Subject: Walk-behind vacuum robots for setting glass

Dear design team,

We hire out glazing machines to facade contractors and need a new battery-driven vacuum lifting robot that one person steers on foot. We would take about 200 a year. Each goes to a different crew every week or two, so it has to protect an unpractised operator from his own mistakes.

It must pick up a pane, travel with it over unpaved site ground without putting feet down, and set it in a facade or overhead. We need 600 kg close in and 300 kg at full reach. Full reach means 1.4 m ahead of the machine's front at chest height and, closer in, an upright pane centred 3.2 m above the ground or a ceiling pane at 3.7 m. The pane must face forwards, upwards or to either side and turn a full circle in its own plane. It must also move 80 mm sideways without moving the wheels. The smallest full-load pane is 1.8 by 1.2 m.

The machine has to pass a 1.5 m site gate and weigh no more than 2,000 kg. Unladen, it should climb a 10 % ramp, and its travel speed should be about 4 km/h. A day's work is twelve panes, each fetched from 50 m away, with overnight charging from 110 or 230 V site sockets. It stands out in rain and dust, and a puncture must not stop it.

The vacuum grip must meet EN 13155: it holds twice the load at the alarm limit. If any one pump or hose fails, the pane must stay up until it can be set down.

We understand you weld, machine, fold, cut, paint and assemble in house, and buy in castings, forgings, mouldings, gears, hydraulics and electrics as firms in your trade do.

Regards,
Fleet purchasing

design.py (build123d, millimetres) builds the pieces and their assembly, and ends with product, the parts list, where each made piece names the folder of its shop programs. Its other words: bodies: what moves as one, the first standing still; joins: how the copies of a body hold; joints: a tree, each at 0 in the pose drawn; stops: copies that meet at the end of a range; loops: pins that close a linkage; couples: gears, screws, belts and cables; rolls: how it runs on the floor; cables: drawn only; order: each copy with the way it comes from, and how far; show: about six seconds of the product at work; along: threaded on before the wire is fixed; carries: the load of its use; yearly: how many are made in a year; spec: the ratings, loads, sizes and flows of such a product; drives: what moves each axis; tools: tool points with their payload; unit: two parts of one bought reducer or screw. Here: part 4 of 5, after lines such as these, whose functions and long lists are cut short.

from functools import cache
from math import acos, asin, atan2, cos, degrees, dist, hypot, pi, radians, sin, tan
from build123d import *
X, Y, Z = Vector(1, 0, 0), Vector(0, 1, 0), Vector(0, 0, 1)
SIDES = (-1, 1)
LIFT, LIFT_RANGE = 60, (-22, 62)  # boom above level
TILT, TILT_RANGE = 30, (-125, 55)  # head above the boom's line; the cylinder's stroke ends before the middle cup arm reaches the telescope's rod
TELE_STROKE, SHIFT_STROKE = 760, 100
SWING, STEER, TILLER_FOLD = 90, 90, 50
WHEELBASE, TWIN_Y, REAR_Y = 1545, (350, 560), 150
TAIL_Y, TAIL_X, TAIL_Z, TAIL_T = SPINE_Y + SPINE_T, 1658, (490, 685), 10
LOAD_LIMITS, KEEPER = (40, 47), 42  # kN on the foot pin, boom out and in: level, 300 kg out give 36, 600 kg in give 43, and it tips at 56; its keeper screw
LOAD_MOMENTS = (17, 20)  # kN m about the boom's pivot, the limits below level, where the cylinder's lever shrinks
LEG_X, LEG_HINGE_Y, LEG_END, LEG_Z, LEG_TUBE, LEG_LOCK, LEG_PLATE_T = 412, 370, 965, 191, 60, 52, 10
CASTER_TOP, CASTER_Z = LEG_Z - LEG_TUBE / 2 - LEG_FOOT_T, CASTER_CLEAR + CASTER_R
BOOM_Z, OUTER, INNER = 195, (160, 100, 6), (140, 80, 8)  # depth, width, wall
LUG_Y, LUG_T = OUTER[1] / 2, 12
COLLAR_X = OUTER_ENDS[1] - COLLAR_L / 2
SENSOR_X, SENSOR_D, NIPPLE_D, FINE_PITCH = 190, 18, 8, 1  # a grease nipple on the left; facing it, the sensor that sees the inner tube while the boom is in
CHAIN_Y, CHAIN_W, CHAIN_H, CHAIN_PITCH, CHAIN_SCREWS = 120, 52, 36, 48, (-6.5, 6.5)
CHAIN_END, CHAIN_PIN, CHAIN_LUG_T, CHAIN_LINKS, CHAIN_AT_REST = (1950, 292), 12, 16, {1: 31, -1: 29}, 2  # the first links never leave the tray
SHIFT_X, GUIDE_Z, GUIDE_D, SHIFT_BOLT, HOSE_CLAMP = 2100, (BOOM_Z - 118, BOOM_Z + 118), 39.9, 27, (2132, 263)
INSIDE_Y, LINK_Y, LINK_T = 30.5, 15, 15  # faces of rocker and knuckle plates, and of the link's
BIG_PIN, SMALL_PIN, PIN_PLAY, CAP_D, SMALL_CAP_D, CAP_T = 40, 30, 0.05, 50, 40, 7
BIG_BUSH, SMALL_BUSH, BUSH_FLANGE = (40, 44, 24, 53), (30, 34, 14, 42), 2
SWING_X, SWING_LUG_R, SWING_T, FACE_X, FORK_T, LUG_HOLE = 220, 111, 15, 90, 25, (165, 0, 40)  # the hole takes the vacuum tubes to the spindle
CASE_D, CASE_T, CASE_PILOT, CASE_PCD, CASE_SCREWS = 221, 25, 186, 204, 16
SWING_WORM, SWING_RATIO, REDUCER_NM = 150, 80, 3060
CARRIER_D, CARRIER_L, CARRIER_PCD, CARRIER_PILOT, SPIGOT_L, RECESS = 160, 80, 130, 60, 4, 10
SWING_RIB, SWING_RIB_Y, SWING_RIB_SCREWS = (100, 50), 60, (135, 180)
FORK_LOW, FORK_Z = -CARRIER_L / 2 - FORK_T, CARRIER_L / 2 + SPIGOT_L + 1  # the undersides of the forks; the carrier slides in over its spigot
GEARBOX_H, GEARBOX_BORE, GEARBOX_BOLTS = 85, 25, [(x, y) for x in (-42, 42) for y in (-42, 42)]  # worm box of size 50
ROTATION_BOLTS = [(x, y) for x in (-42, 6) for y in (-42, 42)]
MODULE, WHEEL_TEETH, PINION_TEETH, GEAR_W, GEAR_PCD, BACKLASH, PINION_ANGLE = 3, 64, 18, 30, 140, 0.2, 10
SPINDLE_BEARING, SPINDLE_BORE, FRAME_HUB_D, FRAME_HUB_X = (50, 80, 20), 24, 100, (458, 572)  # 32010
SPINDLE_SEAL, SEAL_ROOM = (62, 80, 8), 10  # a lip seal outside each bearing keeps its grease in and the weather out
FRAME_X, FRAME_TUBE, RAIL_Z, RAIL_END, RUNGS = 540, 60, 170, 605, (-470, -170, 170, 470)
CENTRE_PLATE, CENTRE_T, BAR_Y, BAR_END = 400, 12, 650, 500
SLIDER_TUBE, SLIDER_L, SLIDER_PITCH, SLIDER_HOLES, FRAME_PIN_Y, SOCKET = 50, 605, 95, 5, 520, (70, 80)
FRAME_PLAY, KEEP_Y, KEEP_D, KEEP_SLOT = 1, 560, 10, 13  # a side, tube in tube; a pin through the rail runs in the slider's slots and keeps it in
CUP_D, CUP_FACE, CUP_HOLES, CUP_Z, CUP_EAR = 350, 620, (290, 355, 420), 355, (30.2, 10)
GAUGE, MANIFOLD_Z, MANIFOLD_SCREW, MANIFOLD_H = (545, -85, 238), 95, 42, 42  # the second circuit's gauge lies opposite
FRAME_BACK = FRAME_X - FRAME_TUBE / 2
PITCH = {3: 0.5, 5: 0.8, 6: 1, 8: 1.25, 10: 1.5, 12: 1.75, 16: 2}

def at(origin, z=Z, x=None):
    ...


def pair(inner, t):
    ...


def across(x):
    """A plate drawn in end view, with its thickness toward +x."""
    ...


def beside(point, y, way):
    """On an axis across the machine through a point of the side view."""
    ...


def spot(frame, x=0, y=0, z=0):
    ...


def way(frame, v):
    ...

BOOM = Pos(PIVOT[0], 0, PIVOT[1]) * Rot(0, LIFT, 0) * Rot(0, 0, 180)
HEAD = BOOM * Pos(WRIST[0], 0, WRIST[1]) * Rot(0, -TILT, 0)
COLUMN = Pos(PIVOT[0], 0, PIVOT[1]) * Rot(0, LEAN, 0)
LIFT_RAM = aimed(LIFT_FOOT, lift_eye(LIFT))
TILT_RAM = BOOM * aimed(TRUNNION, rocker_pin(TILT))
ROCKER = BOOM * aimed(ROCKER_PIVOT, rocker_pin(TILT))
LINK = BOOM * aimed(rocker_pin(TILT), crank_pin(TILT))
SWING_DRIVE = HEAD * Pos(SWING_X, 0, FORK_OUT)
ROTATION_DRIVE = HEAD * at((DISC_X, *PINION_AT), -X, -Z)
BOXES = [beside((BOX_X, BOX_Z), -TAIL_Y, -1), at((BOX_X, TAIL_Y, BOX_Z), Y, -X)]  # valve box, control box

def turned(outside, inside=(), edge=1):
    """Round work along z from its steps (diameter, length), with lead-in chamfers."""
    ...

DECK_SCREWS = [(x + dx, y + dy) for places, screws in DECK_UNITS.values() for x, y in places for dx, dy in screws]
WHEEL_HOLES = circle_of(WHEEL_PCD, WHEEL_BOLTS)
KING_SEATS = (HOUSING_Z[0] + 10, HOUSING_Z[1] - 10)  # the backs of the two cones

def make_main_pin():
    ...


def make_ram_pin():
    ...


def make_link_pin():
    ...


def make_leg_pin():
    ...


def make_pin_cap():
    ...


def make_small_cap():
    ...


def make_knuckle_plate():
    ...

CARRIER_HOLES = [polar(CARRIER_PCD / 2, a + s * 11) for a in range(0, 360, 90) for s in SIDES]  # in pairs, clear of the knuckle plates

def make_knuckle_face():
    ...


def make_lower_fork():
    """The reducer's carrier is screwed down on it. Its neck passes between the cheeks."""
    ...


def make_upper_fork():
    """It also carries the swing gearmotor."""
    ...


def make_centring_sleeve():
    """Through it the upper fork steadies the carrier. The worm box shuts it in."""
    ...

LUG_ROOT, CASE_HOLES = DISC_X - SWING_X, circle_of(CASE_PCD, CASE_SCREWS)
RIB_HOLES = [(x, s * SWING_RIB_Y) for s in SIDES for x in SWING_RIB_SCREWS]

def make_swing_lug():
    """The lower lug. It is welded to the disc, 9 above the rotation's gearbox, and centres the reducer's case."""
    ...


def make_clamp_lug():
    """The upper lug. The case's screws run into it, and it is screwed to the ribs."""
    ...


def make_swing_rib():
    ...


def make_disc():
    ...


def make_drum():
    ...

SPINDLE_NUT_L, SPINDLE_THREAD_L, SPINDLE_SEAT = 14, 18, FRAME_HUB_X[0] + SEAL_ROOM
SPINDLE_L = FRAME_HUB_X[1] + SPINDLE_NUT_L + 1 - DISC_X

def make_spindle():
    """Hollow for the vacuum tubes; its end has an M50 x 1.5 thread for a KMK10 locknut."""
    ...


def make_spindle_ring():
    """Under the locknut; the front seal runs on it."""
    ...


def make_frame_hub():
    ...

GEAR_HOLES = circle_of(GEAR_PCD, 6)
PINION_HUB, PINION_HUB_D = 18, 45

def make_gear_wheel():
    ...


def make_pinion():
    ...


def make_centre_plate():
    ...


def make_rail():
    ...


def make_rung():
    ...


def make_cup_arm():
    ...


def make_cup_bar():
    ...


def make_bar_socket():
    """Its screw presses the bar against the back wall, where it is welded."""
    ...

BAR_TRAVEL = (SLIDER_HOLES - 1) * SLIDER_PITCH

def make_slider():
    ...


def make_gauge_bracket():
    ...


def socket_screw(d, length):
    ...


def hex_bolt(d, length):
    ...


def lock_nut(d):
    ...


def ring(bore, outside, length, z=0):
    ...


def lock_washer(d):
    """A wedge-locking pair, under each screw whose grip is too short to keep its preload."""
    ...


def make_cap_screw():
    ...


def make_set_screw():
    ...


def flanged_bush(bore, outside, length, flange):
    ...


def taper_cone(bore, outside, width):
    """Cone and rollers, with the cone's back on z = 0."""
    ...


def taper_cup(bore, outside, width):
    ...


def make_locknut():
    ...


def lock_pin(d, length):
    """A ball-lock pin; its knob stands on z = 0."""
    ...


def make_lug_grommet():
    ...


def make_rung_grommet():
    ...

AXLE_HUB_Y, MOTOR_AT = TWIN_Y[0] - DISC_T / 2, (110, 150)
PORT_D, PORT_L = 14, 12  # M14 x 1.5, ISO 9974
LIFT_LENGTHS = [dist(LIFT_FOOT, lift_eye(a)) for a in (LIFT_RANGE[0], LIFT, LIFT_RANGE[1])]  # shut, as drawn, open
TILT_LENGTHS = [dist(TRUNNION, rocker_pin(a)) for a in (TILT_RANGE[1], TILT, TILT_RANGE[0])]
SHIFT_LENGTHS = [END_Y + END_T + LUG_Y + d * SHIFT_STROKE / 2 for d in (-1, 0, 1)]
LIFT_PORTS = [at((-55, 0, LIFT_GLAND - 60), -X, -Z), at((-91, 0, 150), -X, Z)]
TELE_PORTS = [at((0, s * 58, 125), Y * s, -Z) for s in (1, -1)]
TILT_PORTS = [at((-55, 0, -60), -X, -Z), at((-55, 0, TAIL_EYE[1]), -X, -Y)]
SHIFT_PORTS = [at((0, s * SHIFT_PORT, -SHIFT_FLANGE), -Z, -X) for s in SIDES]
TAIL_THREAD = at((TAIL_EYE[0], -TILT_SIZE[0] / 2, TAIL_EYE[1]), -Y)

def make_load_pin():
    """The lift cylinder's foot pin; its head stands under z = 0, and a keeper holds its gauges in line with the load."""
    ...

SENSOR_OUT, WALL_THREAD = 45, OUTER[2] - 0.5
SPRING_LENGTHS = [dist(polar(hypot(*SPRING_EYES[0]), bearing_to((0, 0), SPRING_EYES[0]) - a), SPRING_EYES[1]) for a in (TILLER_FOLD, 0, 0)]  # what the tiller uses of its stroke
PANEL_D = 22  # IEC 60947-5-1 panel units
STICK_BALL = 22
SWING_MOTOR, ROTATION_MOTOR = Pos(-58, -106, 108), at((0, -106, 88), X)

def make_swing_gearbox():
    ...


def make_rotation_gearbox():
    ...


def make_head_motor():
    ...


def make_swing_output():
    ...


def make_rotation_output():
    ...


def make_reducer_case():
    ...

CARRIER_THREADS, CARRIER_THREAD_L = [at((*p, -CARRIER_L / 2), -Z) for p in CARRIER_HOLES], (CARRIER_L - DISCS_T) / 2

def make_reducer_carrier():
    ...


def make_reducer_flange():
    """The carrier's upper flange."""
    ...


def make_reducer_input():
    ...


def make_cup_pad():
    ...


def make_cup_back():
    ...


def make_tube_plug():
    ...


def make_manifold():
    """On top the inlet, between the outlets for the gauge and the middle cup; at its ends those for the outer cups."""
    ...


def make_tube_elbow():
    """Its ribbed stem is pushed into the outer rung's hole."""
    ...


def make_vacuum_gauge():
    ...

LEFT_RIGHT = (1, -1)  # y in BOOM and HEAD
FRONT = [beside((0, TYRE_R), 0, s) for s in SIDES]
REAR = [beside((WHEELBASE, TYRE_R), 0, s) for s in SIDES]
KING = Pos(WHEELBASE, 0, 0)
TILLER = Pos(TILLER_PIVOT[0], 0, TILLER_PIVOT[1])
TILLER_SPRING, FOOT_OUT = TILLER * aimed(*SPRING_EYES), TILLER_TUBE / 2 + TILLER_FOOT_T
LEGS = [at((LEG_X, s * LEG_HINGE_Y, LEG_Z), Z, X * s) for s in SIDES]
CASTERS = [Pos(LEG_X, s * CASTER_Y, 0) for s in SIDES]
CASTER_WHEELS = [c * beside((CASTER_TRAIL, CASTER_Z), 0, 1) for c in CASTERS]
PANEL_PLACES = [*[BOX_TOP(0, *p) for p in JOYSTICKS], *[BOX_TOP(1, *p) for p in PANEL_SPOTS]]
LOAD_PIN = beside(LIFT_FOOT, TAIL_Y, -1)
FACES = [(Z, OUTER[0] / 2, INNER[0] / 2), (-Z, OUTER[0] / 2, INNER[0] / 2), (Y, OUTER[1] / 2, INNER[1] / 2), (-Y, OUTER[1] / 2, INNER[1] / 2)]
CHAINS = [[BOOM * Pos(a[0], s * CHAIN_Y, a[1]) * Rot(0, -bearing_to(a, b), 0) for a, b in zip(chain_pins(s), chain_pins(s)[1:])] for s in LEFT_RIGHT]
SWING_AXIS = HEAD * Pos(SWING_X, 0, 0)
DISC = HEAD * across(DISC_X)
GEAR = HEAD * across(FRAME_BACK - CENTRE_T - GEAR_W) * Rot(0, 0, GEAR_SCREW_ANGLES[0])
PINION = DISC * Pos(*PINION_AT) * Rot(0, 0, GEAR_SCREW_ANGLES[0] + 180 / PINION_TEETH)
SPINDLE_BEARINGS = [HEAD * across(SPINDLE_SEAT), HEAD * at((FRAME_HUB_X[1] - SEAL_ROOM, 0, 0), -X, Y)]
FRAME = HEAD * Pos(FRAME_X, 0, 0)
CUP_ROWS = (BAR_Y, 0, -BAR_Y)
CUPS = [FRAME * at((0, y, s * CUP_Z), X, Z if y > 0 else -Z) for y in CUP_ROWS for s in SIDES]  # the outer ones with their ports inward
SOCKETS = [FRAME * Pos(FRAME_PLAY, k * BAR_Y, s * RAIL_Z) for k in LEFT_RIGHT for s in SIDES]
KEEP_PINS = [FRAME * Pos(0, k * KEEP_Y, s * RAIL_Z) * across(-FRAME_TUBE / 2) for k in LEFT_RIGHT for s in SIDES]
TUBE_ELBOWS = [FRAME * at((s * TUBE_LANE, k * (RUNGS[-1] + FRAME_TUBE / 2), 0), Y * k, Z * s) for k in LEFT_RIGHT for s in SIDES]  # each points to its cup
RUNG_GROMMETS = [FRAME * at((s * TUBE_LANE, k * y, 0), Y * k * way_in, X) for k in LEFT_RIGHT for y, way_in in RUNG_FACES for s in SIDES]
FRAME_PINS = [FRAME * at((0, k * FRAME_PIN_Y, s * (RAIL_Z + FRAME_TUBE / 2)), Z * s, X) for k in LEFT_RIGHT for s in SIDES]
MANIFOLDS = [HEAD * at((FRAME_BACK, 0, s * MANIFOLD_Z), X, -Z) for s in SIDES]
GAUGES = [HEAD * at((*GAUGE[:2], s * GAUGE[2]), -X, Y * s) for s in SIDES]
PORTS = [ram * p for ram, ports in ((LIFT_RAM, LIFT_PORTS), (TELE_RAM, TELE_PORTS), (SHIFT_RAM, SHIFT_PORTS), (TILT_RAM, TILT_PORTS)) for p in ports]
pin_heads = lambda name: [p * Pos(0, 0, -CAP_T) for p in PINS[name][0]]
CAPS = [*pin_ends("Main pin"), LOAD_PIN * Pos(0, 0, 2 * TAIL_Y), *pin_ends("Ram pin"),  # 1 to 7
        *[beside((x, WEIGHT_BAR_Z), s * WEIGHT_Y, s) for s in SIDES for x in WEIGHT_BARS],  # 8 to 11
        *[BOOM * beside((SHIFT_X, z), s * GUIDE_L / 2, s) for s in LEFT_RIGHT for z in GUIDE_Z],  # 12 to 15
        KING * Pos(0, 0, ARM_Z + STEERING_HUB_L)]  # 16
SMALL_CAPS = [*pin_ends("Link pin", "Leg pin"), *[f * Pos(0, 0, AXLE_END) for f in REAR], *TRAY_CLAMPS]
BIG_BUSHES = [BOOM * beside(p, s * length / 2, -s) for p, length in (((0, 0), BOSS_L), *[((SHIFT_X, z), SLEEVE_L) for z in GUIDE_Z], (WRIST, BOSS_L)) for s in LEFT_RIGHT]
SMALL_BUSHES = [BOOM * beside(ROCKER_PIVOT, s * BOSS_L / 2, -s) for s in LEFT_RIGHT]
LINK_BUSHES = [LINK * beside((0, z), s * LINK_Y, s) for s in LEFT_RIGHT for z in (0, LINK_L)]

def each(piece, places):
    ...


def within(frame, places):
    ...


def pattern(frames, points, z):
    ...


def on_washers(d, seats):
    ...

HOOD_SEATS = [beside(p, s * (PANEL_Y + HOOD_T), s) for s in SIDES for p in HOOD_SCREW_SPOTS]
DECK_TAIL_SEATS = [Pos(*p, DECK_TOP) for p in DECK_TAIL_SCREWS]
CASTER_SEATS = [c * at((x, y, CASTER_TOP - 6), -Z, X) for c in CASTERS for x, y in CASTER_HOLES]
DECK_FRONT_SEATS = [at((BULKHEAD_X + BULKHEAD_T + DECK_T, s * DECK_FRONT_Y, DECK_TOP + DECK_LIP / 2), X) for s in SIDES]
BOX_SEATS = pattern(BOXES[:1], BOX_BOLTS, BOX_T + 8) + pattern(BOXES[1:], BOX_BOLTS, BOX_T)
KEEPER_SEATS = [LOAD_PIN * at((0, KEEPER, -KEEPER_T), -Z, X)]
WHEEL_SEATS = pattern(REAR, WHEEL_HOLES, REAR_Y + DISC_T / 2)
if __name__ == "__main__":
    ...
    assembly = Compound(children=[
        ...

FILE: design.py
        # knuckle and swing
        *each(make_knuckle_plate(), within(HEAD, pair(INSIDE_Y, LUG_T)[::-1])),  # Knuckle plate

        HEAD * across(FACE_X) * make_knuckle_face(),  # Knuckle face-1
        SWING_AXIS * Pos(0, 0, FORK_LOW) * make_lower_fork(),  # Lower fork-1
        SWING_AXIS * Pos(0, 0, FORK_Z) * make_upper_fork(),  # Upper fork-1
        SWING_AXIS * Pos(0, 0, -CASE_T / 2 - SWING_T) * make_swing_lug(),  # Swing lug-1
        *each(make_swing_rib(), [SWING_AXIS * Pos(0, s * SWING_RIB_Y, -CASE_T / 2) for s in SIDES]),  # Swing rib
        SWING_AXIS * Pos(0, 0, CASE_T / 2) * make_clamp_lug(),  # Clamp lug-1
        *each(socket_screw(12, 35), pattern([SWING_AXIS], RIB_HOLES, CASE_T / 2 + SWING_T)),  # Rib screw
        SWING_AXIS * at((*LUG_HOLE[:2], CASE_T / 2 + SWING_T), -Z, X) * make_lug_grommet(),  # Lug grommet-1
        SWING_AXIS * make_reducer_case(),  # Reducer case-1
        SWING_AXIS * make_reducer_carrier(),  # Reducer carrier-1
        SWING_AXIS * make_reducer_flange(),  # Reducer flange-1
        SWING_AXIS * make_reducer_input(),  # Reducer input-1
        *each(socket_screw(8, 55), [SWING_AXIS * at((*p, -CASE_T / 2 - SWING_T), -Z, X) for p in CASE_HOLES]),  # Case screw
        *each(socket_screw(12, 45), [SWING_AXIS * at((*p, FORK_LOW), -Z, X) for p in CARRIER_HOLES]),  # Carrier screw
        SWING_AXIS * Pos(0, 0, CARRIER_L / 2 - RECESS) * make_centring_sleeve(),  # Centring sleeve-1
        SWING_DRIVE * make_swing_gearbox(),  # Swing gearbox-1
        SWING_DRIVE * Rot(180, 0, 0) * make_swing_output(),  # Swing output-1
        SWING_DRIVE * SWING_MOTOR * make_head_motor(),  # Swing motor-1
        # rotation
        DISC * make_disc(),  # Disc-1
        DISC * Pos(0, 0, SWING_T) * make_drum(),  # Drum-1
        DISC * make_spindle(),  # Spindle-1
        ROTATION_DRIVE * make_rotation_gearbox(),  # Rotation gearbox-1
        PINION * make_rotation_output(),  # Rotation output-1
        ROTATION_DRIVE * ROTATION_MOTOR * make_head_motor(),  # Rotation motor-1
        *each(socket_screw(8, 100), pattern([SWING_DRIVE], GEARBOX_BOLTS, GEARBOX_H) + pattern([ROTATION_DRIVE], ROTATION_BOLTS, GEARBOX_H)),  # Gearbox screw
        PINION * Pos(0, 0, SWING_T + 1) * make_pinion(),  # Pinion-1
        PINION * at((0, PINION_HUB_D / 2, SWING_T + 1 + PINION_HUB / 2), Y) * make_set_screw(),  # Pinion screw-1
        GEAR * make_gear_wheel(),  # Gear wheel-1
        *each(socket_screw(8, 35), pattern([GEAR], GEAR_HOLES, GEAR_W + CENTRE_T)),  # Gear screw
        *each(taper_cup(*SPINDLE_BEARING), SPINDLE_BEARINGS),  # Spindle cup
        *each(taper_cone(*SPINDLE_BEARING), SPINDLE_BEARINGS),  # Spindle cone
        *each(ring(*SPINDLE_SEAL), [HEAD * across(x + 1) for x in (FRAME_HUB_X[0], FRAME_HUB_X[1] - SEAL_ROOM)]),  # Spindle seal
        HEAD * across(FRAME_HUB_X[1] - SEAL_ROOM) * make_spindle_ring(),  # Spindle ring-1
        HEAD * across(FRAME_HUB_X[1]) * make_locknut(),  # Locknut-1
        # cup frame
        HEAD * across(FRAME_BACK - CENTRE_T) * make_centre_plate(),  # Centre plate-1
        HEAD * across(FRAME_HUB_X[0]) * make_frame_hub(),  # Frame hub-1
        *each(make_rail(), [FRAME * at((0, 0, s * RAIL_Z), Y, X) for s in SIDES]),  # Rail
        *each(make_rung(), [FRAME * Pos(0, y, 0) for y in RUNGS]),  # Rung
        *each(make_cup_arm(), [FRAME * at((0, 0, 0), Z * s, X) for s in SIDES]),  # Cup arm
        *each(make_cup_bar(), [FRAME * Pos(0, k * BAR_Y, 0) for k in LEFT_RIGHT]),  # Cup bar
        *each(make_bar_socket(), SOCKETS),  # Bar socket
        *each(hex_bolt(8, 16), [socket * across(FRAME_TUBE / 2 - FRAME_PLAY + 16) for socket in SOCKETS]),  # Socket screw
        *each(make_slider(), [FRAME * at((0, 0, s * RAIL_Z), Y * k, X) for k in LEFT_RIGHT for s in SIDES]),  # Slider
        *each(lock_pin(12, FRAME_TUBE + 8), FRAME_PINS),  # Frame lock pin
        *each(turned([(KEEP_D, FRAME_TUBE)]), KEEP_PINS),  # Keep pin
        *each(make_tube_plug(), [FRAME * at((0, y, s * BAR_END), Z * s, X) for y in CUP_ROWS for s in SIDES]),  # Tube plug
        *each(make_cup_back(), CUPS),  # Cup back
        *each(make_cup_pad(), CUPS),  # Cup pad
        *each(hex_bolt(12, 100), [cup * beside((0, 0), -sum(CUP_EAR), -1) for cup in CUPS]),  # Cup bolt
        *each(lock_nut(12), [*[cup * beside((0, 0), sum(CUP_EAR), 1) for cup in CUPS], *[gauge * at((0, 0, -4), -Z, X) for gauge in GAUGES]]),  # Lock nut
        *each(make_gauge_bracket(), [gauge * Rot(180, 0, 0) for gauge in GAUGES]),  # Gauge bracket
        *each(make_vacuum_gauge(), GAUGES),  # Vacuum gauge
        *each(make_manifold(), MANIFOLDS),  # Manifold
        *each(socket_screw(6, 50), pattern(MANIFOLDS, [(0, s * MANIFOLD_SCREW) for s in SIDES], MANIFOLD_H)),  # Manifold screw
        *each(make_tube_elbow(), TUBE_ELBOWS),  # Tube elbow
        *each(make_rung_grommet(), RUNG_GROMMETS),  # Rung grommet
        # pins, caps and bushes
        *each(make_main_pin(), pin_heads("Main pin")),  # Main pin
        LOAD_PIN * make_load_pin(),  # Load pin-1
        *each(socket_screw(8, 22), on_washers(8, KEEPER_SEATS)),  # Keeper screw
        *each(make_ram_pin(), pin_heads("Ram pin")),  # Ram pin
        *each(make_link_pin(), pin_heads("Link pin")),  # Link pin
        *each(make_leg_pin(), pin_heads("Leg pin")),  # Leg pin
        *each(make_pin_cap(), CAPS),  # Pin cap
        *each(make_small_cap(), SMALL_CAPS),  # Small cap
        *each(make_cap_screw(), [cap * Pos(0, 0, CAP_T) for cap in CAPS]),  # Cap screw
        *each(make_cap_screw(), [cap * Pos(0, 0, CAP_T) for cap in SMALL_CAPS]),  # Small cap screw
        *each(flanged_bush(*BIG_BUSH), BIG_BUSHES),  # Big bush
        *each(flanged_bush(*SMALL_BUSH), SMALL_BUSHES),  # Small bush
        *each(turned([(SMALL_BUSH[1], LINK_T)], [(SMALL_BUSH[0], LINK_T)], 0.5), LINK_BUSHES),  # Link bush
        # lock washers
        *each(lock_washer(6), HOOD_SEATS + DECK_TAIL_SEATS),  # Small lock washer
        *each(lock_washer(8), CASTER_SEATS + DECK_FRONT_SEATS + BOX_SEATS + KEEPER_SEATS),  # Lock washer
        *each(lock_washer(12), WHEEL_SEATS),  # Wheel lock washer
    ])


# ======================================================================== product

YELLOW, SLATE, BLACK = "#fbab06 paint", "#29313e paint", "#15171a paint"
S355, S235, DC01, CRMO, C45 = "structural steel S355", "mild steel S235", "steel DC01", "alloy steel 42CrMo4", "steel C45"
MADE = {
    (S355, YELLOW): "Floor, Frame plate, Column, Column cap, Pivot boss, Tail top, Tail bottom, Tail end, Kingpin housing, Steering stop, Bulkhead, Axle hanger, Axle seat, "
                    "Nose plate, Rear wall, Floor rib, Side panel, Inlet panel, Sill, Leg plate, Leg stop, Box mount, Weight bar, Leg, Leg end, Leg foot, Outer tube, Boom end, Pivot plate, Lift lug, "
                    "Lifting bar, Collar top, Collar side, Pad cover, Rocker plate, Rocker boss, Link plate, Link web, Knuckle plate, Knuckle face, Lower fork, Upper fork, "
                    "Swing lug, Swing rib, Clamp lug, Battery wall, Disc, Spindle, Centre plate, Frame hub, Rail, Rung, Cup arm, Cup bar, Bar socket, Slider, Gauge bracket, Leg boss, Leg sleeve",
    (S235, YELLOW): "Left tray, Right tray, Drum",
    (S355, SLATE): "Inner tube, Back plate, End plate, Rod lug, Chain lug, Left cheek, Right cheek, Cheek web, Sleeve",
    (S355, BLACK): "Steering hub, Steering arm, Tiller ear, Tiller foot, Tiller tube",
    (S235, SLATE): "Counterweight",
    (DC01, SLATE): "Hood, Valve box, Control box, Box lid",
    (S235, "zinc steel"): "Deck, Battery bracket",
    (C45, "zinc steel"): "Rear hub, Seal ring, Spindle ring, Stop sleeve, Pin cap, Small cap",
    (C45, "blackened steel"): "Gear wheel, Pinion, Centring sleeve",
    (CRMO, "zinc steel"): "Leg pin, Kingpin, Rear axle",
    (CRMO, "nickel"): "Main pin, Ram pin, Link pin",
    (CRMO, "blackened steel"): "Trunnion pin",
    (CRMO, "chrome"): "Guide bar",
    ("aluminium 6061-T6", "aluminium"): "Wheel spacer",
    ("acetal (POM)", "white plastic"): "Mouth pad, Tail pad",
    ("foam", "black rubber"): "Lid gasket",
    ("FR4", "green plastic"): "Relay board",
    (DC01, "zinc steel"): "Pad shim",
}
STANDARD = {
    "ISO7380 M6x10": "Hood screw", "ISO7380 M5x10": "Lid screw, Throttle screw, Chain screw", "ISO7380 M8x50": "Tiller head screw", "ISO7380 M8x65": "Spring screw",
    "ISO4017 M6x20": "Earth stud", "ISO4017 M8x16": "Socket screw", "ISO4017 M8x20": "Bracket bolt, Caster bolt, Deck bolt", "ISO4017 M10x65": "Tiller stop bolt", "ISO4017 M12x25": "Wheel bolt", "ISO4017 M12x35": "Axle bolt",
    "ISO4017 M12x100": "Cup bolt", "ISO4017 M16x80": "Tiller bolt",
    "ISO4762 M3x8": "Board screw", "ISO4762 M6x14": "Deck screw, Limiter screw", "ISO4762 M6x50": "Manifold screw", "ISO4762 M6x40": "Clamp screw",
    "ISO4762 M8x22": "Trunnion screw, Box screw, Keeper screw", "ISO4762 M8x35": "Gear screw", "ISO4762 M8x45": "Shift screw", "ISO4762 M8x55": "Case screw", "ISO4762 M8x100": "Gearbox screw", "ISO4762 M10x25": "Cover screw",
    "ISO4762 M12x35": "Shift rod screw, Rib screw", "ISO4762 M12x45": "Carrier screw", "ISO4762 M12x240": "Twin bolt",
    "ISO10642 M10x25": "Cap screw, Small cap screw", "ISO4026 M6x10": "Pinion screw", "ISO2338 8x32": "Spring pin", "ISO2338 10x60": "Keep pin", "ISO2338 20x60": "Steering peg", "NYLON M16": "Friction washer",
    "STANDOFF M3x12": "Standoff", "CLINCH M5": "Box nut, Tray nut", "CLINCH M6": "Deck nut", "STUD M6x16": "Pump stud",
    "ISO7040 M6": "Pump nut, Earth nut", "ISO7040 M8": "Tiller head nut, Bracket nut, Spring nut", "ISO7040 M10": "Tiller stop nut", "ISO7040 M12": "Lock nut", "ISO7040 M16": "Tiller nut",
}  # Socket cap screws are of class 10.9. Screws in tapped holes go in with medium threadlocker; those on lock washers and those of the lids go in dry.


def thread(d, place, length, male=False, pitch=None):
    """A thread that runs from its place down along -z."""
    return {"male": male, "d": d, "pitch": pitch or PITCH[d], "from": spot(place), "to": spot(place, z=-length)}


def unit(name, **parts):
    """The pieces of one bought unit, each as (finish, material, grams, threads...)."""
    return {piece.replace("_", " "): {"bought": name, "finish": finish, "material": material, **({"grams": grams} if grams else {}), **({"threads": threads} if threads else {})}
            for piece, (finish, material, grams, *threads) in parts.items()}


ports = lambda places: [thread(PORT_D, p, PORT_L + 1, pitch=1.5) for p in places]
stroke = lambda lengths: round(lengths[2] - lengths[0])
PANEL_THREAD = thread(PANEL_D, Location(), 14, True, 1)
STEEL, ALLOY, NYLON, RUBBER = C45, "aluminium A380", "PA6", "rubber NBR"
BOUGHT = {
    **unit("drive motor 24 V 3 kW on a transaxle, 40:1, with differential and spring-applied brake", Transaxle=(BLACK, "cast iron", 68000), Axle_hub=("blackened steel", STEEL, 5000, *[thread(12, Pos(*p), 20) for p in WHEEL_HOLES])),
    **unit("wheel 205/50-10 with foam-filled tyre, 5 x 112", Tyre=("#333333 rubber", "rubber NR", 17000), Rim=("#d4d7da paint", S235, 6000), Tyre_valve=("black rubber", RUBBER, 10)),
    **unit("hub plug 60", Hub_plug=("black plastic", "PP", 30)),
    **unit("forged swivel caster 100 x 38, 500 kg rolling, 1000 kg standing", Caster_plate=("zinc steel", S235, 500), Caster_fork=(BLACK, S235, 700), Caster_wheel=("#c4c8cc paint", "cast iron", 600), Caster_tyre=("#f2a93b plastic", "TPU", 200)),
    **unit("taper roller bearing 32009", Kingpin_cup=("steel", "bearing steel 100Cr6", 0), Kingpin_cone=("steel", "bearing steel 100Cr6", 0)),
    **unit("taper roller bearing 32010", Spindle_cup=("steel", "bearing steel 100Cr6", 0), Spindle_cone=("steel", "bearing steel 100Cr6", 0)),
    **unit("ball bearing 6206-2RS", Hub_outer_ring=("steel", "bearing steel 100Cr6", 130), Hub_inner_ring=("steel", "bearing steel 100Cr6", 70)),
    **unit("shaft seal 55 x 75 x 8", Kingpin_seal=("black rubber", RUBBER, 30)),
    **unit("shaft seal 62 x 80 x 8", Spindle_seal=("black rubber", RUBBER, 30)),
    **unit("grease nipple DIN 71412 M8 x 1", Grease_nipple=("zinc steel", STEEL, 0, thread(NIPPLE_D, Location(), WALL_THREAD, True, FINE_PITCH))),
    **unit("gas spring 8/18 x 50, 500 N, with sleeve eyes", Spring_barrel=(BLACK, S235, 110), Spring_rod=("chrome", STEEL, 50)),
    **unit("locknut KMK10 with locking insert, M50 x 1.5", Locknut=("blackened steel", STEEL, 0, thread(50, Pos(0, 0, SPINDLE_NUT_L), SPINDLE_NUT_L, pitch=1.5))),
    **unit("parallel key DIN 6885 8 x 7 x 40", Steering_key=("steel", STEEL, 0)),
    **unit("PTFE-lined flanged bush ISO 3547 40 x 44 x 26", Big_bush=("bronze", "phosphor bronze", 0)),
    **unit("PTFE-lined flanged bush ISO 3547 30 x 34 x 16", Small_bush=("bronze", "phosphor bronze", 0)),
    **unit("PTFE-lined plain bush ISO 3547 30 x 34 x 15", Link_bush=("bronze", "phosphor bronze", 0)),
    **unit("ball-lock pin 16 x 90", Leg_lock_pin=("zinc steel", "stainless steel 304", 0)),
    **unit("ball-lock pin 12 x 68", Frame_lock_pin=("zinc steel", "stainless steel 304", 0)),
    **unit("wedge-lock washer pair DIN 25201 M6", Small_lock_washer=("zinc steel", STEEL, 0)),
    **unit("wedge-lock washer pair DIN 25201 M8", Lock_washer=("zinc steel", STEEL, 0)),
    **unit("wedge-lock washer pair DIN 25201 M12", Wheel_lock_washer=("zinc steel", STEEL, 0)),
    **unit("grommet 80", Bulkhead_grommet=("black rubber", RUBBER, 0)),
    **unit("grommet 40 for a wall of 4", Deck_grommet=("black rubber", RUBBER, 0)),
    **unit("grommet 40 for a wall of 15", Lug_grommet=("black rubber", RUBBER, 0)),
    **unit("grommet 10 for a wall of 3", Rung_grommet=("black rubber", RUBBER, 0)),
    **unit("self-adhesive edge strip for a wall of 6", Notch_grommet=("black rubber", RUBBER, 0)),
    **unit("edge grommet 220 x 116", Box_grommet=("black rubber", RUBBER, 0)),
    **unit("membrane cable entry plate 220 x 116, IP65", Entry_plate=("#55585c rubber", "TPE", 0)),
    **unit("self-adhesive rubber battery mat 10", Battery_mat=("black rubber", RUBBER, 0)),
    **unit("load-measuring pin 40, 100 kN, 24 V, 4 to 20 mA, IP67", Load_pin=("stainless steel", "stainless steel 420", 0, thread(10, Pos(0, 0, 2 * TAIL_Y), 22))),
    **unit(f"load limiter with inclinometer, 24 V, IP67, with inputs for load pin and boom sensor, and a relay that opens at {LOAD_LIMITS[0]} and {LOAD_LIMITS[1]} kN, below level at {LOAD_MOMENTS[0]} and {LOAD_MOMENTS[1]} kN m",
           Load_limiter=("aluminium", ALLOY, 150)),
    **unit("inductive sensor M18 x 1, 8 mm, 24 V PNP, IP67", Boom_sensor=("nickel", "brass C360", 60, thread(SENSOR_D, Location(), WALL_THREAD, True, FINE_PITCH))),
    **unit(f"hydraulic cylinder 70/45 x {stroke(LIFT_LENGTHS)}, 180 bar, with counterbalance valve", Lift_barrel=(BLACK, S355, 0, *ports(LIFT_PORTS)), Lift_rod=("chrome", STEEL, 0)),
    **unit("hydraulic cylinder 50/30 x 760, 180 bar, with counterbalance valve", Telescope_barrel=(BLACK, S355, 0, *ports(TELE_PORTS)), Telescope_rod=("chrome", STEEL, 0)),
    **unit("hydraulic cylinder 40/25 x 100, 180 bar, with check valves", Shift_barrel=(SLATE, S355, 0, *ports(SHIFT_PORTS)), Shift_rod=("chrome", STEEL, 0, thread(12, Pos(0, 0, SHIFT_LENGTHS[1] - 26) * Rot(180, 0, 0), 26))),
    **unit(f"hydraulic cylinder 70/32 x {stroke(TILT_LENGTHS)}, 180 bar, trunnion mount, with double counterbalance valve", Tilt_barrel=(SLATE, S355, 0, *ports(TILT_PORTS), thread(10, TAIL_THREAD, 19)), Tilt_rod=("chrome", STEEL, 0)),
    **unit("adjustable hose elbow M14 x 1.5", Elbow=("zinc steel", STEEL, 0, thread(PORT_D, Location(), PORT_L, True, 1.5))),
    **unit("hydraulic power pack 24 V 2 kW, 5 l/min, relief valve at 180 bar, return filter, 10 l tank", Power_pack=("#b9bcc0 paint", ALLOY, 29000)),
    **unit("valve bank, four 4/3 solenoid valves 24 V 30 W behind a proportional three-way flow regulator, 0.2 to 5 l/min, with ramp amplifier", Valve_bank=("#3a5f9c paint", "cast iron", 12000)),
    **unit("bank of three throttle valves G1/4", Throttle_bank=("blackened steel", STEEL, 1200), Throttle_stem=("zinc steel", STEEL, 150)),
    **unit("hose clamp for four lines", Tray_clamp=("black plastic", "PP", 80, thread(10, Location(), 19))),
    **unit("twin hose clamp DIN 3015", Hose_clamp=("#d8d4c4 plastic", "PP", 30)),
    **unit("cable chain 25 x 38, pitch 48", End_link=("#26282a plastic", NYLON, 0), Inner_link=("#6b6a58 plastic", NYLON, 0), Outer_link=("#26282a plastic", NYLON, 0)),
    **unit("shoulder screw ISO 7379 12 x 55, M10", Left_chain_pin=("blackened steel", CRMO, 0, thread(10, Location(), 16, True))),
    **unit("shoulder screw ISO 7379 12 x 160, M10", Right_chain_pin=("blackened steel", CRMO, 0, thread(10, Location(), 16, True))),
    **unit("deep-cycle lead-acid battery GC12, 12 V 150 Ah", Battery=("dark grey plastic", "PP", 39000)),
    **unit("traction controller 24 V 250 A with brake output", Controller=("black plastic", ALLOY, 2000)),
    **unit("charger 110-240 V to 24 V 20 A, with mains fuse", Charger=("aluminium", ALLOY, 2500)),
    **unit("vacuum pump 24 V 60 W, 35 l/min, -85 kPa", Vacuum_pump=("aluminium", ALLOY, 1700)),
    **unit("vacuum tank 3 l", Vacuum_tank=("#3a5f9c paint", S235, 2200)),
    **unit("vacuum block 24 V with filter and water trap, check valve, pump switch, alarm switch and bistable 3/2 valve with position contact", Vacuum_valve=("aluminium", ALLOY, 500)),
    **unit("contactor 24 V 300 A", Contactor=("black plastic", "PBT-GF30 V0", 700)),
    **unit("fuse block with fuses of 250, 30, 30 and 3 A", Fuse_block=("black plastic", "PBT-GF30 V0", 300)),
    **unit("reversing DC motor driver 24 V 20 A with current limit, ramps, brake output and limit switch inputs", Head_driver=("black plastic", ALLOY, 250)),
    **unit("two-axis proportional joystick with direction contacts 24 V 3 A, 22 mm", Joystick_base=("#55585c plastic", NYLON, 90, PANEL_THREAD), Joystick=("black plastic", NYLON, 20)),
    **unit("emergency stop 24 V 10 A, 22 mm", Stop_button=("#b3121b plastic", NYLON, 60, PANEL_THREAD)),
    **unit("key switch 24 V 10 A, 22 mm", Key_switch=("black plastic", NYLON, 50, PANEL_THREAD)),
    **unit("battery gauge 24 V, 22 mm", Battery_gauge=("black plastic", NYLON, 40, PANEL_THREAD)),
    **unit("alarm lamp with buzzer 24 V 1 W, 22 mm", Alarm_lamp=("#b3121b plastic", NYLON, 30, PANEL_THREAD)),
    **unit("green lamp 24 V 0.5 W, 22 mm", Vacuum_lamp=("#1f8a3c plastic", NYLON, 30, PANEL_THREAD)),
    **unit("amber lamp with buzzer 24 V 1 W, 22 mm", Overload_lamp=("#e89a1c plastic", NYLON, 30, PANEL_THREAD)),
    **unit("guarded momentary push button 24 V 6 A, blue, 22 mm", Release_button=("#2c5aa0 plastic", NYLON, 40, PANEL_THREAD)),
    **unit("guarded momentary push button 24 V 6 A, green, 22 mm", Grip_button=("#1f8a3c plastic", NYLON, 40, PANEL_THREAD)),
    **unit("two-pole rotary main switch 24 V 32 A, 22 mm", Main_switch=("#b3121b plastic", NYLON, 60, PANEL_THREAD)),
    **unit("mains inlet 250 V 10 A with earth and cap, IP67, 22 mm", Mains_inlet=("black plastic", NYLON, 30, PANEL_THREAD)),
    **unit("panel nut M22 x 1", Panel_nut=("black plastic", NYLON, 3, thread(PANEL_D, Pos(0, 0, 7), 7, pitch=1))),
    **unit("tiller head with throttle, belly switch and horn", Tiller_head=("#33383d plastic", NYLON, 1500), Butterfly=("#f07830 plastic", NYLON, 80), Belly_button=("#c8323c plastic", NYLON, 60)),
    **unit(f"swing motor 24 V 200 W with spring-applied brake, worm gearbox 030/050, {SWING_WORM}:1, and geared limit switches", Swing_gearbox=("#a9aeb4 paint", ALLOY, 4400), Swing_output=("steel", STEEL, 1200), Swing_motor=(BLACK, S235, 2800)),
    **unit(f"sealed cycloidal reducer {SWING_RATIO}:1 with main bearing, {REDUCER_NM} N m, tilting moment 3430 N m", Reducer_case=("blackened steel", STEEL, 6200), Reducer_input=("steel", STEEL, 300),
           Reducer_flange=("blackened steel", STEEL, 3500), Reducer_carrier=("blackened steel", STEEL, 3900, *[thread(12, p, CARRIER_THREAD_L) for p in CARRIER_THREADS])),
    **unit("rotation motor 24 V 150 W with worm gearbox 030/050, 900:1, and geared limit switches", Rotation_gearbox=("#55585c paint", ALLOY, 4400), Rotation_output=("steel", STEEL, 900), Rotation_motor=(BLACK, S235, 2300)),
    **unit("vacuum cup 350 with cast back", Cup_pad=("#ecebe2 rubber", RUBBER, 1500), Cup_back=("#85898e paint", ALLOY, 1700)),
    **unit("tube plug 60 x 60", Tube_plug=("black plastic", "HDPE", 0)),
    **unit("vacuum manifold with three shut-off valves", Manifold=("aluminium", ALLOY, 300)),
    **unit("push-in bulkhead elbow 6", Tube_elbow=("#55585c plastic", "acetal (POM)", 0)),
    **unit("vacuum gauge 63, back mount", Vacuum_gauge=("stainless steel", "stainless steel 304", 150, thread(12, Location(), 24, True))),
}
PIECES = {
    **{name: {"folder": name.lower().replace(" ", "_"), "material": material, "finish": finish} for (material, finish), names in MADE.items() for name in names.split(", ")},
    **{name: {"bought": size, **({} if name == "Friction washer" else {"finish": "zinc steel"})} for size, names in STANDARD.items() for name in names.split(", ")},
    **BOUGHT,
}
PIECES["Spindle"]["threads"] = [thread(50, Pos(0, 0, SPINDLE_L), SPINDLE_THREAD_L, True, 1.5)]


def copies(text):
    """Names of copies from a list such as 'Rail-1..2, Disc'; a bare name is its first copy."""
    names = []
    for item in text.split(", "):
        piece, _, numbers = item.partition("-")
        first, _, last = (numbers or "1").partition("..")
        names += [item] if item[0] == "@" else [f"{piece}-{k}" for k in range(int(first), int(last or first) + 1)]
    return names


def joined(how, *pairs):
    """Joins from pairs such as 'Rail-1..2 / Rung-1..4': each copy on the left to each on the right."""
    return [[a, b, how] for text in pairs for a in copies(text.split(" / ")[0]) for b in copies(text.split(" / ")[1])]


def capped(cap, small=False):
    return f"Small cap-{cap}, Small cap screw-{cap}" if small else f"Pin cap-{cap}, Cap screw-{cap}"


HANDS, PANELS = ((1, "left"), (2, "right")), {1: "Side panel", 2: "Inlet panel"}
BODIES = {
    "chassis": "Floor",
    **{f"{hand} wheels": f"Axle hub-{k}, Tyre-{2 * k - 1}..{2 * k}, Rim-{2 * k - 1}..{2 * k}, Tyre valve-{2 * k - 1}..{2 * k}, Wheel spacer-{k}, Twin bolt-{5 * k - 4}..{5 * k}, Hub plug-{k}" for k, hand in HANDS},
    "steering": f"Kingpin, Kingpin cone-1..2, Steering peg, Rear axle, Hub inner ring-1..4, Seal ring, Steering key, Steering hub, Steering arm, Tiller ear-1..2, Spring pin, "
                f"{capped(16)}, {capped('5..6', True)}",
    **{f"{hand} rear wheel": f"Rear hub-{k}, Hub outer ring-{2 * k - 1}..{2 * k}, Tyre-{4 + k}, Rim-{4 + k}, Tyre valve-{4 + k}, Wheel bolt-{5 * k - 4}..{5 * k}, Wheel lock washer-{5 * k - 4}..{5 * k}" for k, hand in HANDS},
    "tiller": "Tiller foot-1..2, Tiller tube, Tiller head, Butterfly, Belly button, Tiller head screw, Tiller head nut, Friction washer-1..2, Tiller bolt, Tiller nut, Stop sleeve, Tiller stop bolt, Tiller stop nut, Spring screw, Spring nut",
    "spring barrel": "Spring barrel",
    "spring rod": "Spring rod",
    **{f"{hand} outrigger": f"Leg-{k}, Leg boss-{k}, Leg sleeve-{k}, Leg end-{k}, Leg foot-{k}, Caster plate-{k}, Caster bolt-{4 * k - 3}..{4 * k}, Lock washer-{4 * k - 3}..{4 * k}" for k, hand in HANDS},
    **{f"{hand} caster": f"Caster fork-{k}" for k, hand in HANDS},
    **{f"{hand} caster wheel": f"Caster wheel-{k}, Caster tyre-{k}" for k, hand in HANDS},
    **{f"{hand} lock pin": f"Leg lock pin-{k}" for k, hand in HANDS},
    **{f"joystick {k}": f"Joystick-{k}" for k in (1, 2, 3)},
    "outer boom": "Outer tube, Boom end, Pivot plate-1..2, Lift lug-1..2, Lifting bar, Collar top-1..2, Collar side-1..2, Left tray, Right tray, Mouth pad-1..8, Pad shim-1..8, Pad cover-1..4, Cover screw-1..16, "
                  f"Grease nipple, Boom sensor, Load limiter, Limiter screw-1..2, Tray clamp-1..2, Telescope barrel, Elbow-3..4, Tray nut-1..4, Chain screw-1..4, Main pin-1..2, Ram pin-1, {capped('1..2')}, {capped(5)}, {capped('7..8', True)}",
    "lift barrel": "Lift barrel, Elbow-1..2",
    "lift rod": "Lift rod",
    "inner boom": "Inner tube, Tail pad-1..8, Back plate, End plate-1..2, Rod lug-1..2, Chain lug, Left chain pin, Guide bar-1..2, Hose clamp, Clamp screw, Telescope rod, "
                  f"Shift barrel, Shift screw-1..4, Elbow-5..6, Ram pin-2, {capped(6)}, {capped('12..15')}",
    "carriage": f"Left cheek, Right cheek, Cheek web, Sleeve-1..2, Big bush-3..6, Trunnion pin-1..2, Trunnion screw-1..8, Shift rod, Shift rod screw, Main pin-3, Ram pin-3, {capped(3)}, {capped(7)}",
    "rocker": f"Rocker plate-1..2, Rocker boss, Small bush-1..2, Link pin-1, {capped(1, True)}",
    "link": "Link plate-1..2, Link web, Link bush-1..4",
    "tilt barrel": "Tilt barrel, Elbow-7..8, Right chain pin",
    "tilt rod": "Tilt rod",
    "knuckle": f"Knuckle plate-1..2, Knuckle face, Lower fork, Upper fork, Pivot boss-2, Big bush-7..8, Link pin-2, {capped(2, True)}, Reducer carrier, Reducer flange, Carrier screw-1..8, Centring sleeve, "
               "Swing gearbox, Swing motor, Gearbox screw-1..4",
    "swing input": "Swing output, Reducer input",
    "swing body": f"Swing lug, Swing rib-1..2, Clamp lug, Rib screw-1..4, Lug grommet, Reducer case, Case screw-1..{CASE_SCREWS}, Disc, Drum, Spindle, Spindle cone-1..2, Spindle ring, Locknut, "
                  "Rotation gearbox, Rotation motor, Gearbox screw-5..8",
    "pinion": "Rotation output, Pinion, Pinion screw",
    "cup frame": "Centre plate, Frame hub, Spindle cup-1..2, Spindle seal-1..2, Gear wheel, Gear screw-1..6, Rail-1..2, Rung-1..4, Cup arm-1..2, Tube plug-3..4, Cup back-3..4, Cup pad-3..4, Cup bolt-3..4, Lock nut-3..4, "
                 "Lock nut-7..8, Gauge bracket-1..2, Vacuum gauge-1..2, Manifold-1..2, Manifold screw-1..4, Tube elbow-1..4, Rung grommet-1..12, Keep pin-1..4",
    **{f"{hand} cup bar": f"Cup bar-{k}, Bar socket-{2 * k - 1}..{2 * k}, Socket screw-{2 * k - 1}..{2 * k}, Slider-{2 * k - 1}..{2 * k}, " + ", ".join(f"{name}-{4 * k - 3}..{4 * k - 2}" for name in ("Tube plug", "Cup back", "Cup pad", "Cup bolt", "Lock nut")) for k, hand in HANDS},
    **{f"frame pin {k}": f"Frame lock pin-{k}" for k in (1, 2, 3, 4)},
}
CHAIN_COPIES, CHAIN_BODIES, count = {}, {}, {"End": 0, "Inner": 0, "Outer": 0}
for (_, hand), s in zip(HANDS, LEFT_RIGHT):
    CHAIN_COPIES[s], CHAIN_BODIES[s] = [], ["outer boom" if k < CHAIN_AT_REST else f"{hand} chain {k + 1}" for k in range(CHAIN_LINKS[s])]
    for k, body in enumerate(CHAIN_BODIES[s]):
        kind = "Inner" if k % 2 else "Outer" if 0 < k < CHAIN_LINKS[s] - 1 else "End"
        count[kind] += 1
        CHAIN_COPIES[s].append(f"{kind} link-{count[kind]}")
        BODIES[body] = ", ".join(filter(None, [BODIES.get(body), CHAIN_COPIES[s][-1]]))

# All welds are MAG fillets, but for those of the legs' bosses and sleeves, which lie in chamfers and are dressed flush.
# Pin holes and the seats of bushes and bearing cups are finished in the weldment, which is then blasted and painted.
JOINS = [
    *joined("weld", "Floor / Frame plate-1..2, Bulkhead, Side panel, Inlet panel, Rear wall-1..2, Sill-1..2, Floor rib-1..4, Battery wall-1..2", "Frame plate-1..2 / Column, Tail top, Tail bottom, Tail end, Bulkhead",
            "Column / Column cap, Pivot boss-1, Box mount-1..2", "Kingpin housing / Tail top, Tail bottom", "Tail bottom / Steering stop-1..2", "Axle hanger-1..2 / Bulkhead, Nose plate", "Side panel, Inlet panel / Bulkhead, Nose plate",
            *[text for k, _ in HANDS for text in (f"Axle hanger-{k} / Axle seat-{k}", f"Frame plate-{k} / Weight bar-{2 * k - 1}..{2 * k}", f"{PANELS[k]} / Rear wall-{k}, Floor rib-{k}, Floor rib-{k + 2}, Leg plate-{2 * k - 1}..{2 * k}", f"Leg stop-{k} / Leg plate-{2 * k - 1}..{2 * k}",
                                                  f"Battery wall-{k} / Floor rib-{k + 2}", f"Leg-{k} / Leg boss-{k}, Leg sleeve-{k}, Leg end-{k}, Leg foot-{k}", f"Cup bar-{k} / Bar socket-{2 * k - 1}..{2 * k}", f"Rail-{k} / Cup arm-{k}, Gauge bracket-{k}")],
            "Steering arm / Steering hub, Tiller ear-1..2", "Tiller foot-1..2 / Tiller tube",
            "Outer tube / Boom end, Pivot plate-1..2, Lift lug-1..2, Collar top-1..2, Collar side-1..2", "Lifting bar / Lift lug-1..2", "Left tray / Pivot plate-1, Lift lug-1, Collar top-2", "Right tray / Pivot plate-2, Lift lug-2, Collar top-2",
            "Back plate / Inner tube, End plate-1..2, Rod lug-1..2, Chain lug", "Left cheek, Right cheek / Cheek web, Sleeve-1..2", "Rocker plate-1..2 / Rocker boss", "Link plate-1..2 / Link web",
            "Knuckle plate-1..2 / Pivot boss-2, Knuckle face, Lower fork", "Knuckle face / Lower fork, Upper fork", "Swing lug / Swing rib-1..2", "Disc / Swing lug, Swing rib-1..2, Drum, Spindle",
            "Centre plate / Frame hub, Rail-1..2, Rung-2..3", "Rail-1..2 / Rung-1..4", *[f"Bar socket-{k} / Slider-{k}" for k in (1, 2, 3, 4)]),
    *joined("press", "Pivot boss-1 / Big bush-1..2", "Sleeve-1 / Big bush-3..4", "Sleeve-2 / Big bush-5..6", "Pivot boss-2 / Big bush-7..8", "Rocker boss / Small bush-1..2",
            "Link plate-1 / Link bush-1..2", "Link plate-2 / Link bush-3..4", "Kingpin housing / Kingpin cup-1..2, Kingpin seal-1..2", "Kingpin / Rear axle, Steering peg", "Rear hub-1 / Hub outer ring-1..2", "Rear hub-2 / Hub outer ring-3..4",
            "Tiller ear-1..2 / Spring pin", "Rail-1 / Keep pin-1, Keep pin-3", "Rail-2 / Keep pin-2, Keep pin-4", "Inner tube / Tail pad-1..8", "Frame hub / Spindle cup-1..2, Spindle seal-1..2", "Valve box / Box nut-1..6, Box nut-13..14", "Control box / Box nut-7..12, Box nut-15..16, Standoff-1..6",
            f"Deck / Deck nut-1..{len(DECK_SCREWS)}", "Battery bracket-1 / Pump stud-1..2", "Battery bracket-2 / Pump stud-3..4", "Left tray / Tray nut-1..2", "Right tray / Tray nut-3..4"),
    *joined("press", "Wheel spacer-1 / Hub plug-1", "Wheel spacer-2 / Hub plug-2", "Cup bar-1 / Tube plug-1..2", "Cup arm-1 / Tube plug-3", "Cup arm-2 / Tube plug-4", "Cup bar-2 / Tube plug-5..6", "Rung-4 / Tube elbow-1..2", "Rung-1 / Tube elbow-3..4",
            "Valve box / Box grommet-1", "Control box / Entry plate", "Bulkhead / Bulkhead grommet", "Deck / Deck grommet", "Clamp lug / Lug grommet",
            "Rung-4 / Rung grommet-1..2", "Rung-3 / Rung grommet-3..6", "Rung-1 / Rung grommet-7..8", "Rung-2 / Rung grommet-9..12"),
    *joined("glue", "Rear wall-1 / Notch grommet-1", "Rear wall-2 / Notch grommet-2", "Floor / Battery mat-1..2", "Box lid-1 / Lid gasket-1", "Box lid-2 / Lid gasket-2"),
]

FORWARD, ABOVE = way(BOOM, X), way(BOOM, Z)  # the boom's own directions
OUT, TOP = way(HEAD, X), way(HEAD, Z)  # the head's: toward the glass, and along the swing axis
in_boom = lambda point: spot(BOOM, point[0], 0, point[1])


def joint(name, kind, on, moves, place, axis, limits=None, **more):
    return {"name": name, "type": kind, "on": on, "moves": moves, "at": place, "axis": axis, **({"range": limits} if limits else {}), **more}


def ram(name, on, place, lengths):
    """A cylinder that swings on its pin, and its rod."""
    return [joint(f"{name} barrel", "hinge", on, f"{name} barrel", spot(place), Y), joint(f"{name} rod", "slide", f"{name} barrel", f"{name} rod", spot(place), way(place, Z), [lengths[0] - lengths[1], lengths[2] - lengths[1]])]

JOINTS = [
    *[joint(f"{hand} wheels", "hinge", "chassis", f"{hand} wheels", spot(FRONT[k - 1], z=AXLE_HUB_Y), -Y) for k, hand in HANDS],
    joint("steer", "hinge", "chassis", "steering", spot(KING, z=KING_SEATS[0]), Z, [-STEER, STEER], after={"tiller": 40}, holds_by="hand"),
    *[joint(f"{hand} rear wheel", "hinge", "steering", f"{hand} rear wheel", spot(REAR[k - 1], z=REAR_Y), -Y) for k, hand in HANDS],
    joint("tiller", "hinge", "steering", "tiller", spot(TILLER), Y, [0, TILLER_FOLD], holds_by="hand"),  # let go, it rises by its gas spring
    *ram("spring", "tiller", TILLER_SPRING, SPRING_LENGTHS),
    joint("lift", "hinge", "chassis", "outer boom", spot(BOOM), Y, [a - LIFT for a in LIFT_RANGE]),
    *ram("lift", "chassis", LIFT_RAM, LIFT_LENGTHS),
    joint("telescope", "slide", "outer boom", "inner boom", in_boom((COLLAR_X, BOOM_Z)), FORWARD, [-TELE_STROKE, 0]),
    joint("side shift", "slide", "inner boom", "carriage", in_boom((SHIFT_X, BOOM_Z)), Y, [-SHIFT_STROKE / 2, SHIFT_STROKE / 2]),
    joint("tilt", "hinge", "carriage", "knuckle", spot(HEAD), Y, [a - TILT for a in TILT_RANGE]),
    joint("rocker", "hinge", "carriage", "rocker", spot(ROCKER), Y),
    joint("link", "hinge", "rocker", "link", spot(LINK), Y),
    *ram("tilt", "carriage", TILT_RAM, TILT_LENGTHS),
    joint("swing", "hinge", "knuckle", "swing body", spot(SWING_AXIS), TOP, [-SWING, SWING]),
    joint("swing input", "hinge", "knuckle", "swing input", spot(SWING_DRIVE), TOP),
    joint("rotate", "hinge", "swing body", "cup frame", spot(FRAME), OUT, [-180, 180]),
    joint("pinion", "hinge", "swing body", "pinion", spot(PINION), OUT),
    *[joint(f"frame pin {k}", "slide", "cup frame", f"frame pin {k}", spot(p), way(p, Z), [0, 80], loose=True) for k, p in enumerate(FRAME_PINS, 1)],
    *[joint(f"joystick {k}", "ball", "chassis", f"joystick {k}", spot(p, z=STICK_BALL), Z, [-15, 15], holds_by=[f"Joystick base-{k}", f"Joystick-{k}"]) for k, p in enumerate(PANEL_PLACES[:3], 1)],
]
for (k, hand), s in zip(HANDS, SIDES):
    JOINTS += [
        joint(f"{hand} lock pin", "slide", "chassis", f"{hand} lock pin", spot(LEGS[k - 1], y=LEG_LOCK), Z, [0, 100], loose=True),
        joint(f"{hand} outrigger", "hinge", "chassis", f"{hand} outrigger", spot(LEGS[k - 1]), Z * -s, [0, 90]),
        joint(f"{hand} caster", "hinge", f"{hand} outrigger", f"{hand} caster", spot(CASTERS[k - 1], z=CASTER_TOP - 20), Z),
        joint(f"{hand} caster wheel", "hinge", f"{hand} caster", f"{hand} caster wheel", spot(CASTER_WHEELS[k - 1]), -Y),
        joint(f"{hand} cup bar", "slide", "cup frame", f"{hand} cup bar", spot(FRAME, y=-s * FRAME_PIN_Y), Y * s, [0, BAR_TRAVEL]),
    ]
for links, (s, bodies) in zip(CHAINS, CHAIN_BODIES.items()):
    JOINTS += [joint(bodies[k], "hinge", bodies[k - 1], bodies[k], spot(links[k]), Y) for k in range(CHAIN_AT_REST, len(links) - (s < 0))]
# The right chain's last link slides on its pin as the carriage shifts.
JOINTS.append(joint("right chain end", "turn-slide", "tilt barrel", CHAIN_BODIES[-1][-1], spot(CHAINS[1][-1], CHAIN_PITCH), Y))


# ---- Order of assembly

def put(text, side=None, travel=60):
    return {"put": copies(text), **({"from": side, "travel": travel} if side is not None else {})}


def routed(text, *moves):
    return {"put": copies(text), "path": list(moves)}


def group(name, *steps):
    return {"group": name, "steps": list(steps)}


def cap_on(number, side, small=False):
    return [put(text, side, 30) for text in capped(number, small).split(", ")]


def pinned(pin, cap, small=False):
    return [put(pin, Y, 160), *cap_on(cap, -Y, small)]


def both_sides(steps):
    """The steps for the left side, then for the right: steps(number of the side, its way out)."""
    return [step for k, s in zip((1, 2), SIDES) for step in steps(k, Y * s)]


def box_fittings(k):
    """The clinch nuts go in through the open side: under the two lips, then into the rear wall."""
    along, out = way(BOXES[k], X), way(BOXES[k], Z)
    lips = [routed(f"Box nut-{6 * k + first}..{6 * k + first + 2}", out * -10, along * s * -40, out * 40) for first, s in zip((1, 4), SIDES)]
    return [*lips, routed(f"Box nut-{2 * k + 13}..{2 * k + 14}", X * -50, out * 170)]


UP_COLUMN = way(COLUMN, Z)
wheel = lambda k: f"Rim-{k}, Tyre-{k}, Tyre valve-{k}"
ORDER = [
    # chassis weldment
    put("Floor"), put("Column", Z), *both_sides(lambda k, out: [put(f"Frame plate-{k}", out)]), put("Column cap", UP_COLUMN), put("Pivot boss-1", -Y, 110), put("Box mount-1", -Y), put("Box mount-2", Y),
    put("Tail bottom", -Z), put("Tail top", X, 300), put("Tail end", X), put("Kingpin housing", Z, 230), put("Steering stop-1..2", -Z), put("Bulkhead", -X), put("Floor rib-1..4", Z, 200), put("Battery wall-1..2", Z, 300), put("Weight bar-1..2", -Y), put("Weight bar-3..4", Y), put("Sill-1..2", Z),
    *both_sides(lambda k, out: [put(f"Rear wall-{k}", out, 300), put(f"Axle hanger-{k}", -X), put(f"Axle seat-{k}", -Z)]), put("Nose plate", -X),
    *both_sides(lambda k, out: [put(PANELS[k], out), put(f"Leg plate-{2 * k - 1}", out), put(f"Leg stop-{k}", Z), put(f"Leg plate-{2 * k}", out)]),
    # the other weldments
    *both_sides(lambda k, out: [group(f"leg {k}", put(f"Leg-{k}"), put(f"Leg boss-{k}, Leg sleeve-{k}", Z, 70), put(f"Leg end-{k}", out), put(f"Leg foot-{k}", -Z),
                                      put(f"Caster plate-{k}, Caster fork-{k}, Caster wheel-{k}, Caster tyre-{k}", -Z), put(f"Lock washer-{4 * k - 3}..{4 * k}", -Z, 150), put(f"Caster bolt-{4 * k - 3}..{4 * k}", -Z, 150))]),
    group("steering arm", put("Steering hub"), put("Steering arm", Z), put("Tiller ear-1..2", Z), put("Spring barrel, Spring rod", Z, 80), put("Spring pin", -Y, 40)),
    group("tiller", put("Tiller tube"), put("Tiller foot-1", -Y), put("Tiller foot-2", Y), put("Tiller head, Butterfly, Belly button", Z, 100), put("Tiller head screw", -Y), put("Tiller head nut", Y)),
    group("inner boom", put("Inner tube"), put("Back plate", FORWARD), put("Rod lug-1..2", -FORWARD), put("Chain lug", -FORWARD), *both_sides(lambda k, out: [put(f"End plate-{k}", out)]),
          *[put(f"Tail pad-{2 * k - 1}..{2 * k}", way(BOOM, n), 20) for k, (n, _, _) in enumerate(FACES, 1)]),
    *[group(f"{hand} tray", put(f"{hand.title()} tray"), put(f"Tray nut-{2 * k - 1}..{2 * k}", -ABOVE, 10)) for k, hand in HANDS],
    group("booms", put("Outer tube"), put("Boom end", -FORWARD), *both_sides(lambda k, out: [put(f"Pivot plate-{k}", out), put(f"Lift lug-{k}", out), put(f"Collar side-{k}", out)]),
          put("Collar top-1", ABOVE), put("Collar top-2", -ABOVE), put("Lifting bar", -Y, 130), put("@left tray", -Y), put("@right tray", Y),
          put("@inner boom", FORWARD, 600),
          *[step for k, (n, _, _) in enumerate(FACES, 1) for step in (put(f"Mouth pad-{2 * k - 1}..{2 * k}", way(BOOM, n), 25), put(f"Pad shim-{2 * k - 1}..{2 * k}", way(BOOM, n), 10),
                                                                     put(f"Pad cover-{k}", way(BOOM, n), 10), put(f"Cover screw-{4 * k - 3}..{4 * k}", way(BOOM, n), 30))],
          put("Grease nipple", -Y, 15), put("Boom sensor", Y, 15), put("Load limiter", Y, 40), put("Limiter screw-1..2", Y, 40), put("Tray clamp-1..2", ABOVE, 90), *cap_on(7, -Y, True), *cap_on(8, Y, True),
          put("Telescope barrel, Telescope rod", -ABOVE, 250), *pinned("Ram pin-1", 5), *pinned("Ram pin-2", 6), put("Elbow-3", way(PORTS[2], Z), 15), put("Elbow-4", way(PORTS[3], Z), 15)),
    group("carriage", put("Right cheek"), put("Cheek web", -Y), put("Sleeve-1..2", -Y), put("Left cheek", -Y), put("Big bush-3, Big bush-5", -Y), put("Big bush-4, Big bush-6", Y)),
    group("rocker", put("Rocker boss"), put("Rocker plate-1", -Y), put("Rocker plate-2", Y), put("Small bush-1", -Y), put("Small bush-2", Y)),
    group("link", put("Link plate-2"), put("Link web", -Y), put("Link plate-1", -Y), put("Link bush-1..2", -Y), put("Link bush-3..4", Y)),
    group("knuckle", put("Pivot boss-2"), put("Knuckle plate-1", -Y), put("Knuckle plate-2", Y), put("Knuckle face", TOP, 150), put("Lower fork", OUT, 200), put("Upper fork", OUT),
          put("Big bush-7", -Y), put("Big bush-8", Y)),
    group("swing body", put("Disc"), put("Spindle", OUT), put("Drum", OUT), put("Swing lug", -OUT), put("Swing rib-1..2", TOP),
          put("Rotation gearbox, Rotation output, Rotation motor", -OUT, 80), put("Gearbox screw-5..8", -OUT, 110), put("Pinion", OUT), routed("Pinion screw", way(PINION, Y) * 26, OUT * 80),
          put("Reducer case, Reducer carrier, Reducer flange, Reducer input", TOP, 80), put("Clamp lug", TOP, 40), put(f"Case screw-1..{CASE_SCREWS}", -TOP), put("Rib screw-1..4", TOP, 40), put("Lug grommet", TOP, 20)),
    *both_sides(lambda k, out: [group(f"cup bar {k}", put(f"Cup bar-{k}"), put(f"Bar socket-{2 * k - 1}", -TOP, 400), put(f"Bar socket-{2 * k}", TOP, 400), put(f"Socket screw-{2 * k - 1}..{2 * k}", OUT, 15), put(f"Slider-{2 * k - 1}..{2 * k}", -out))]),
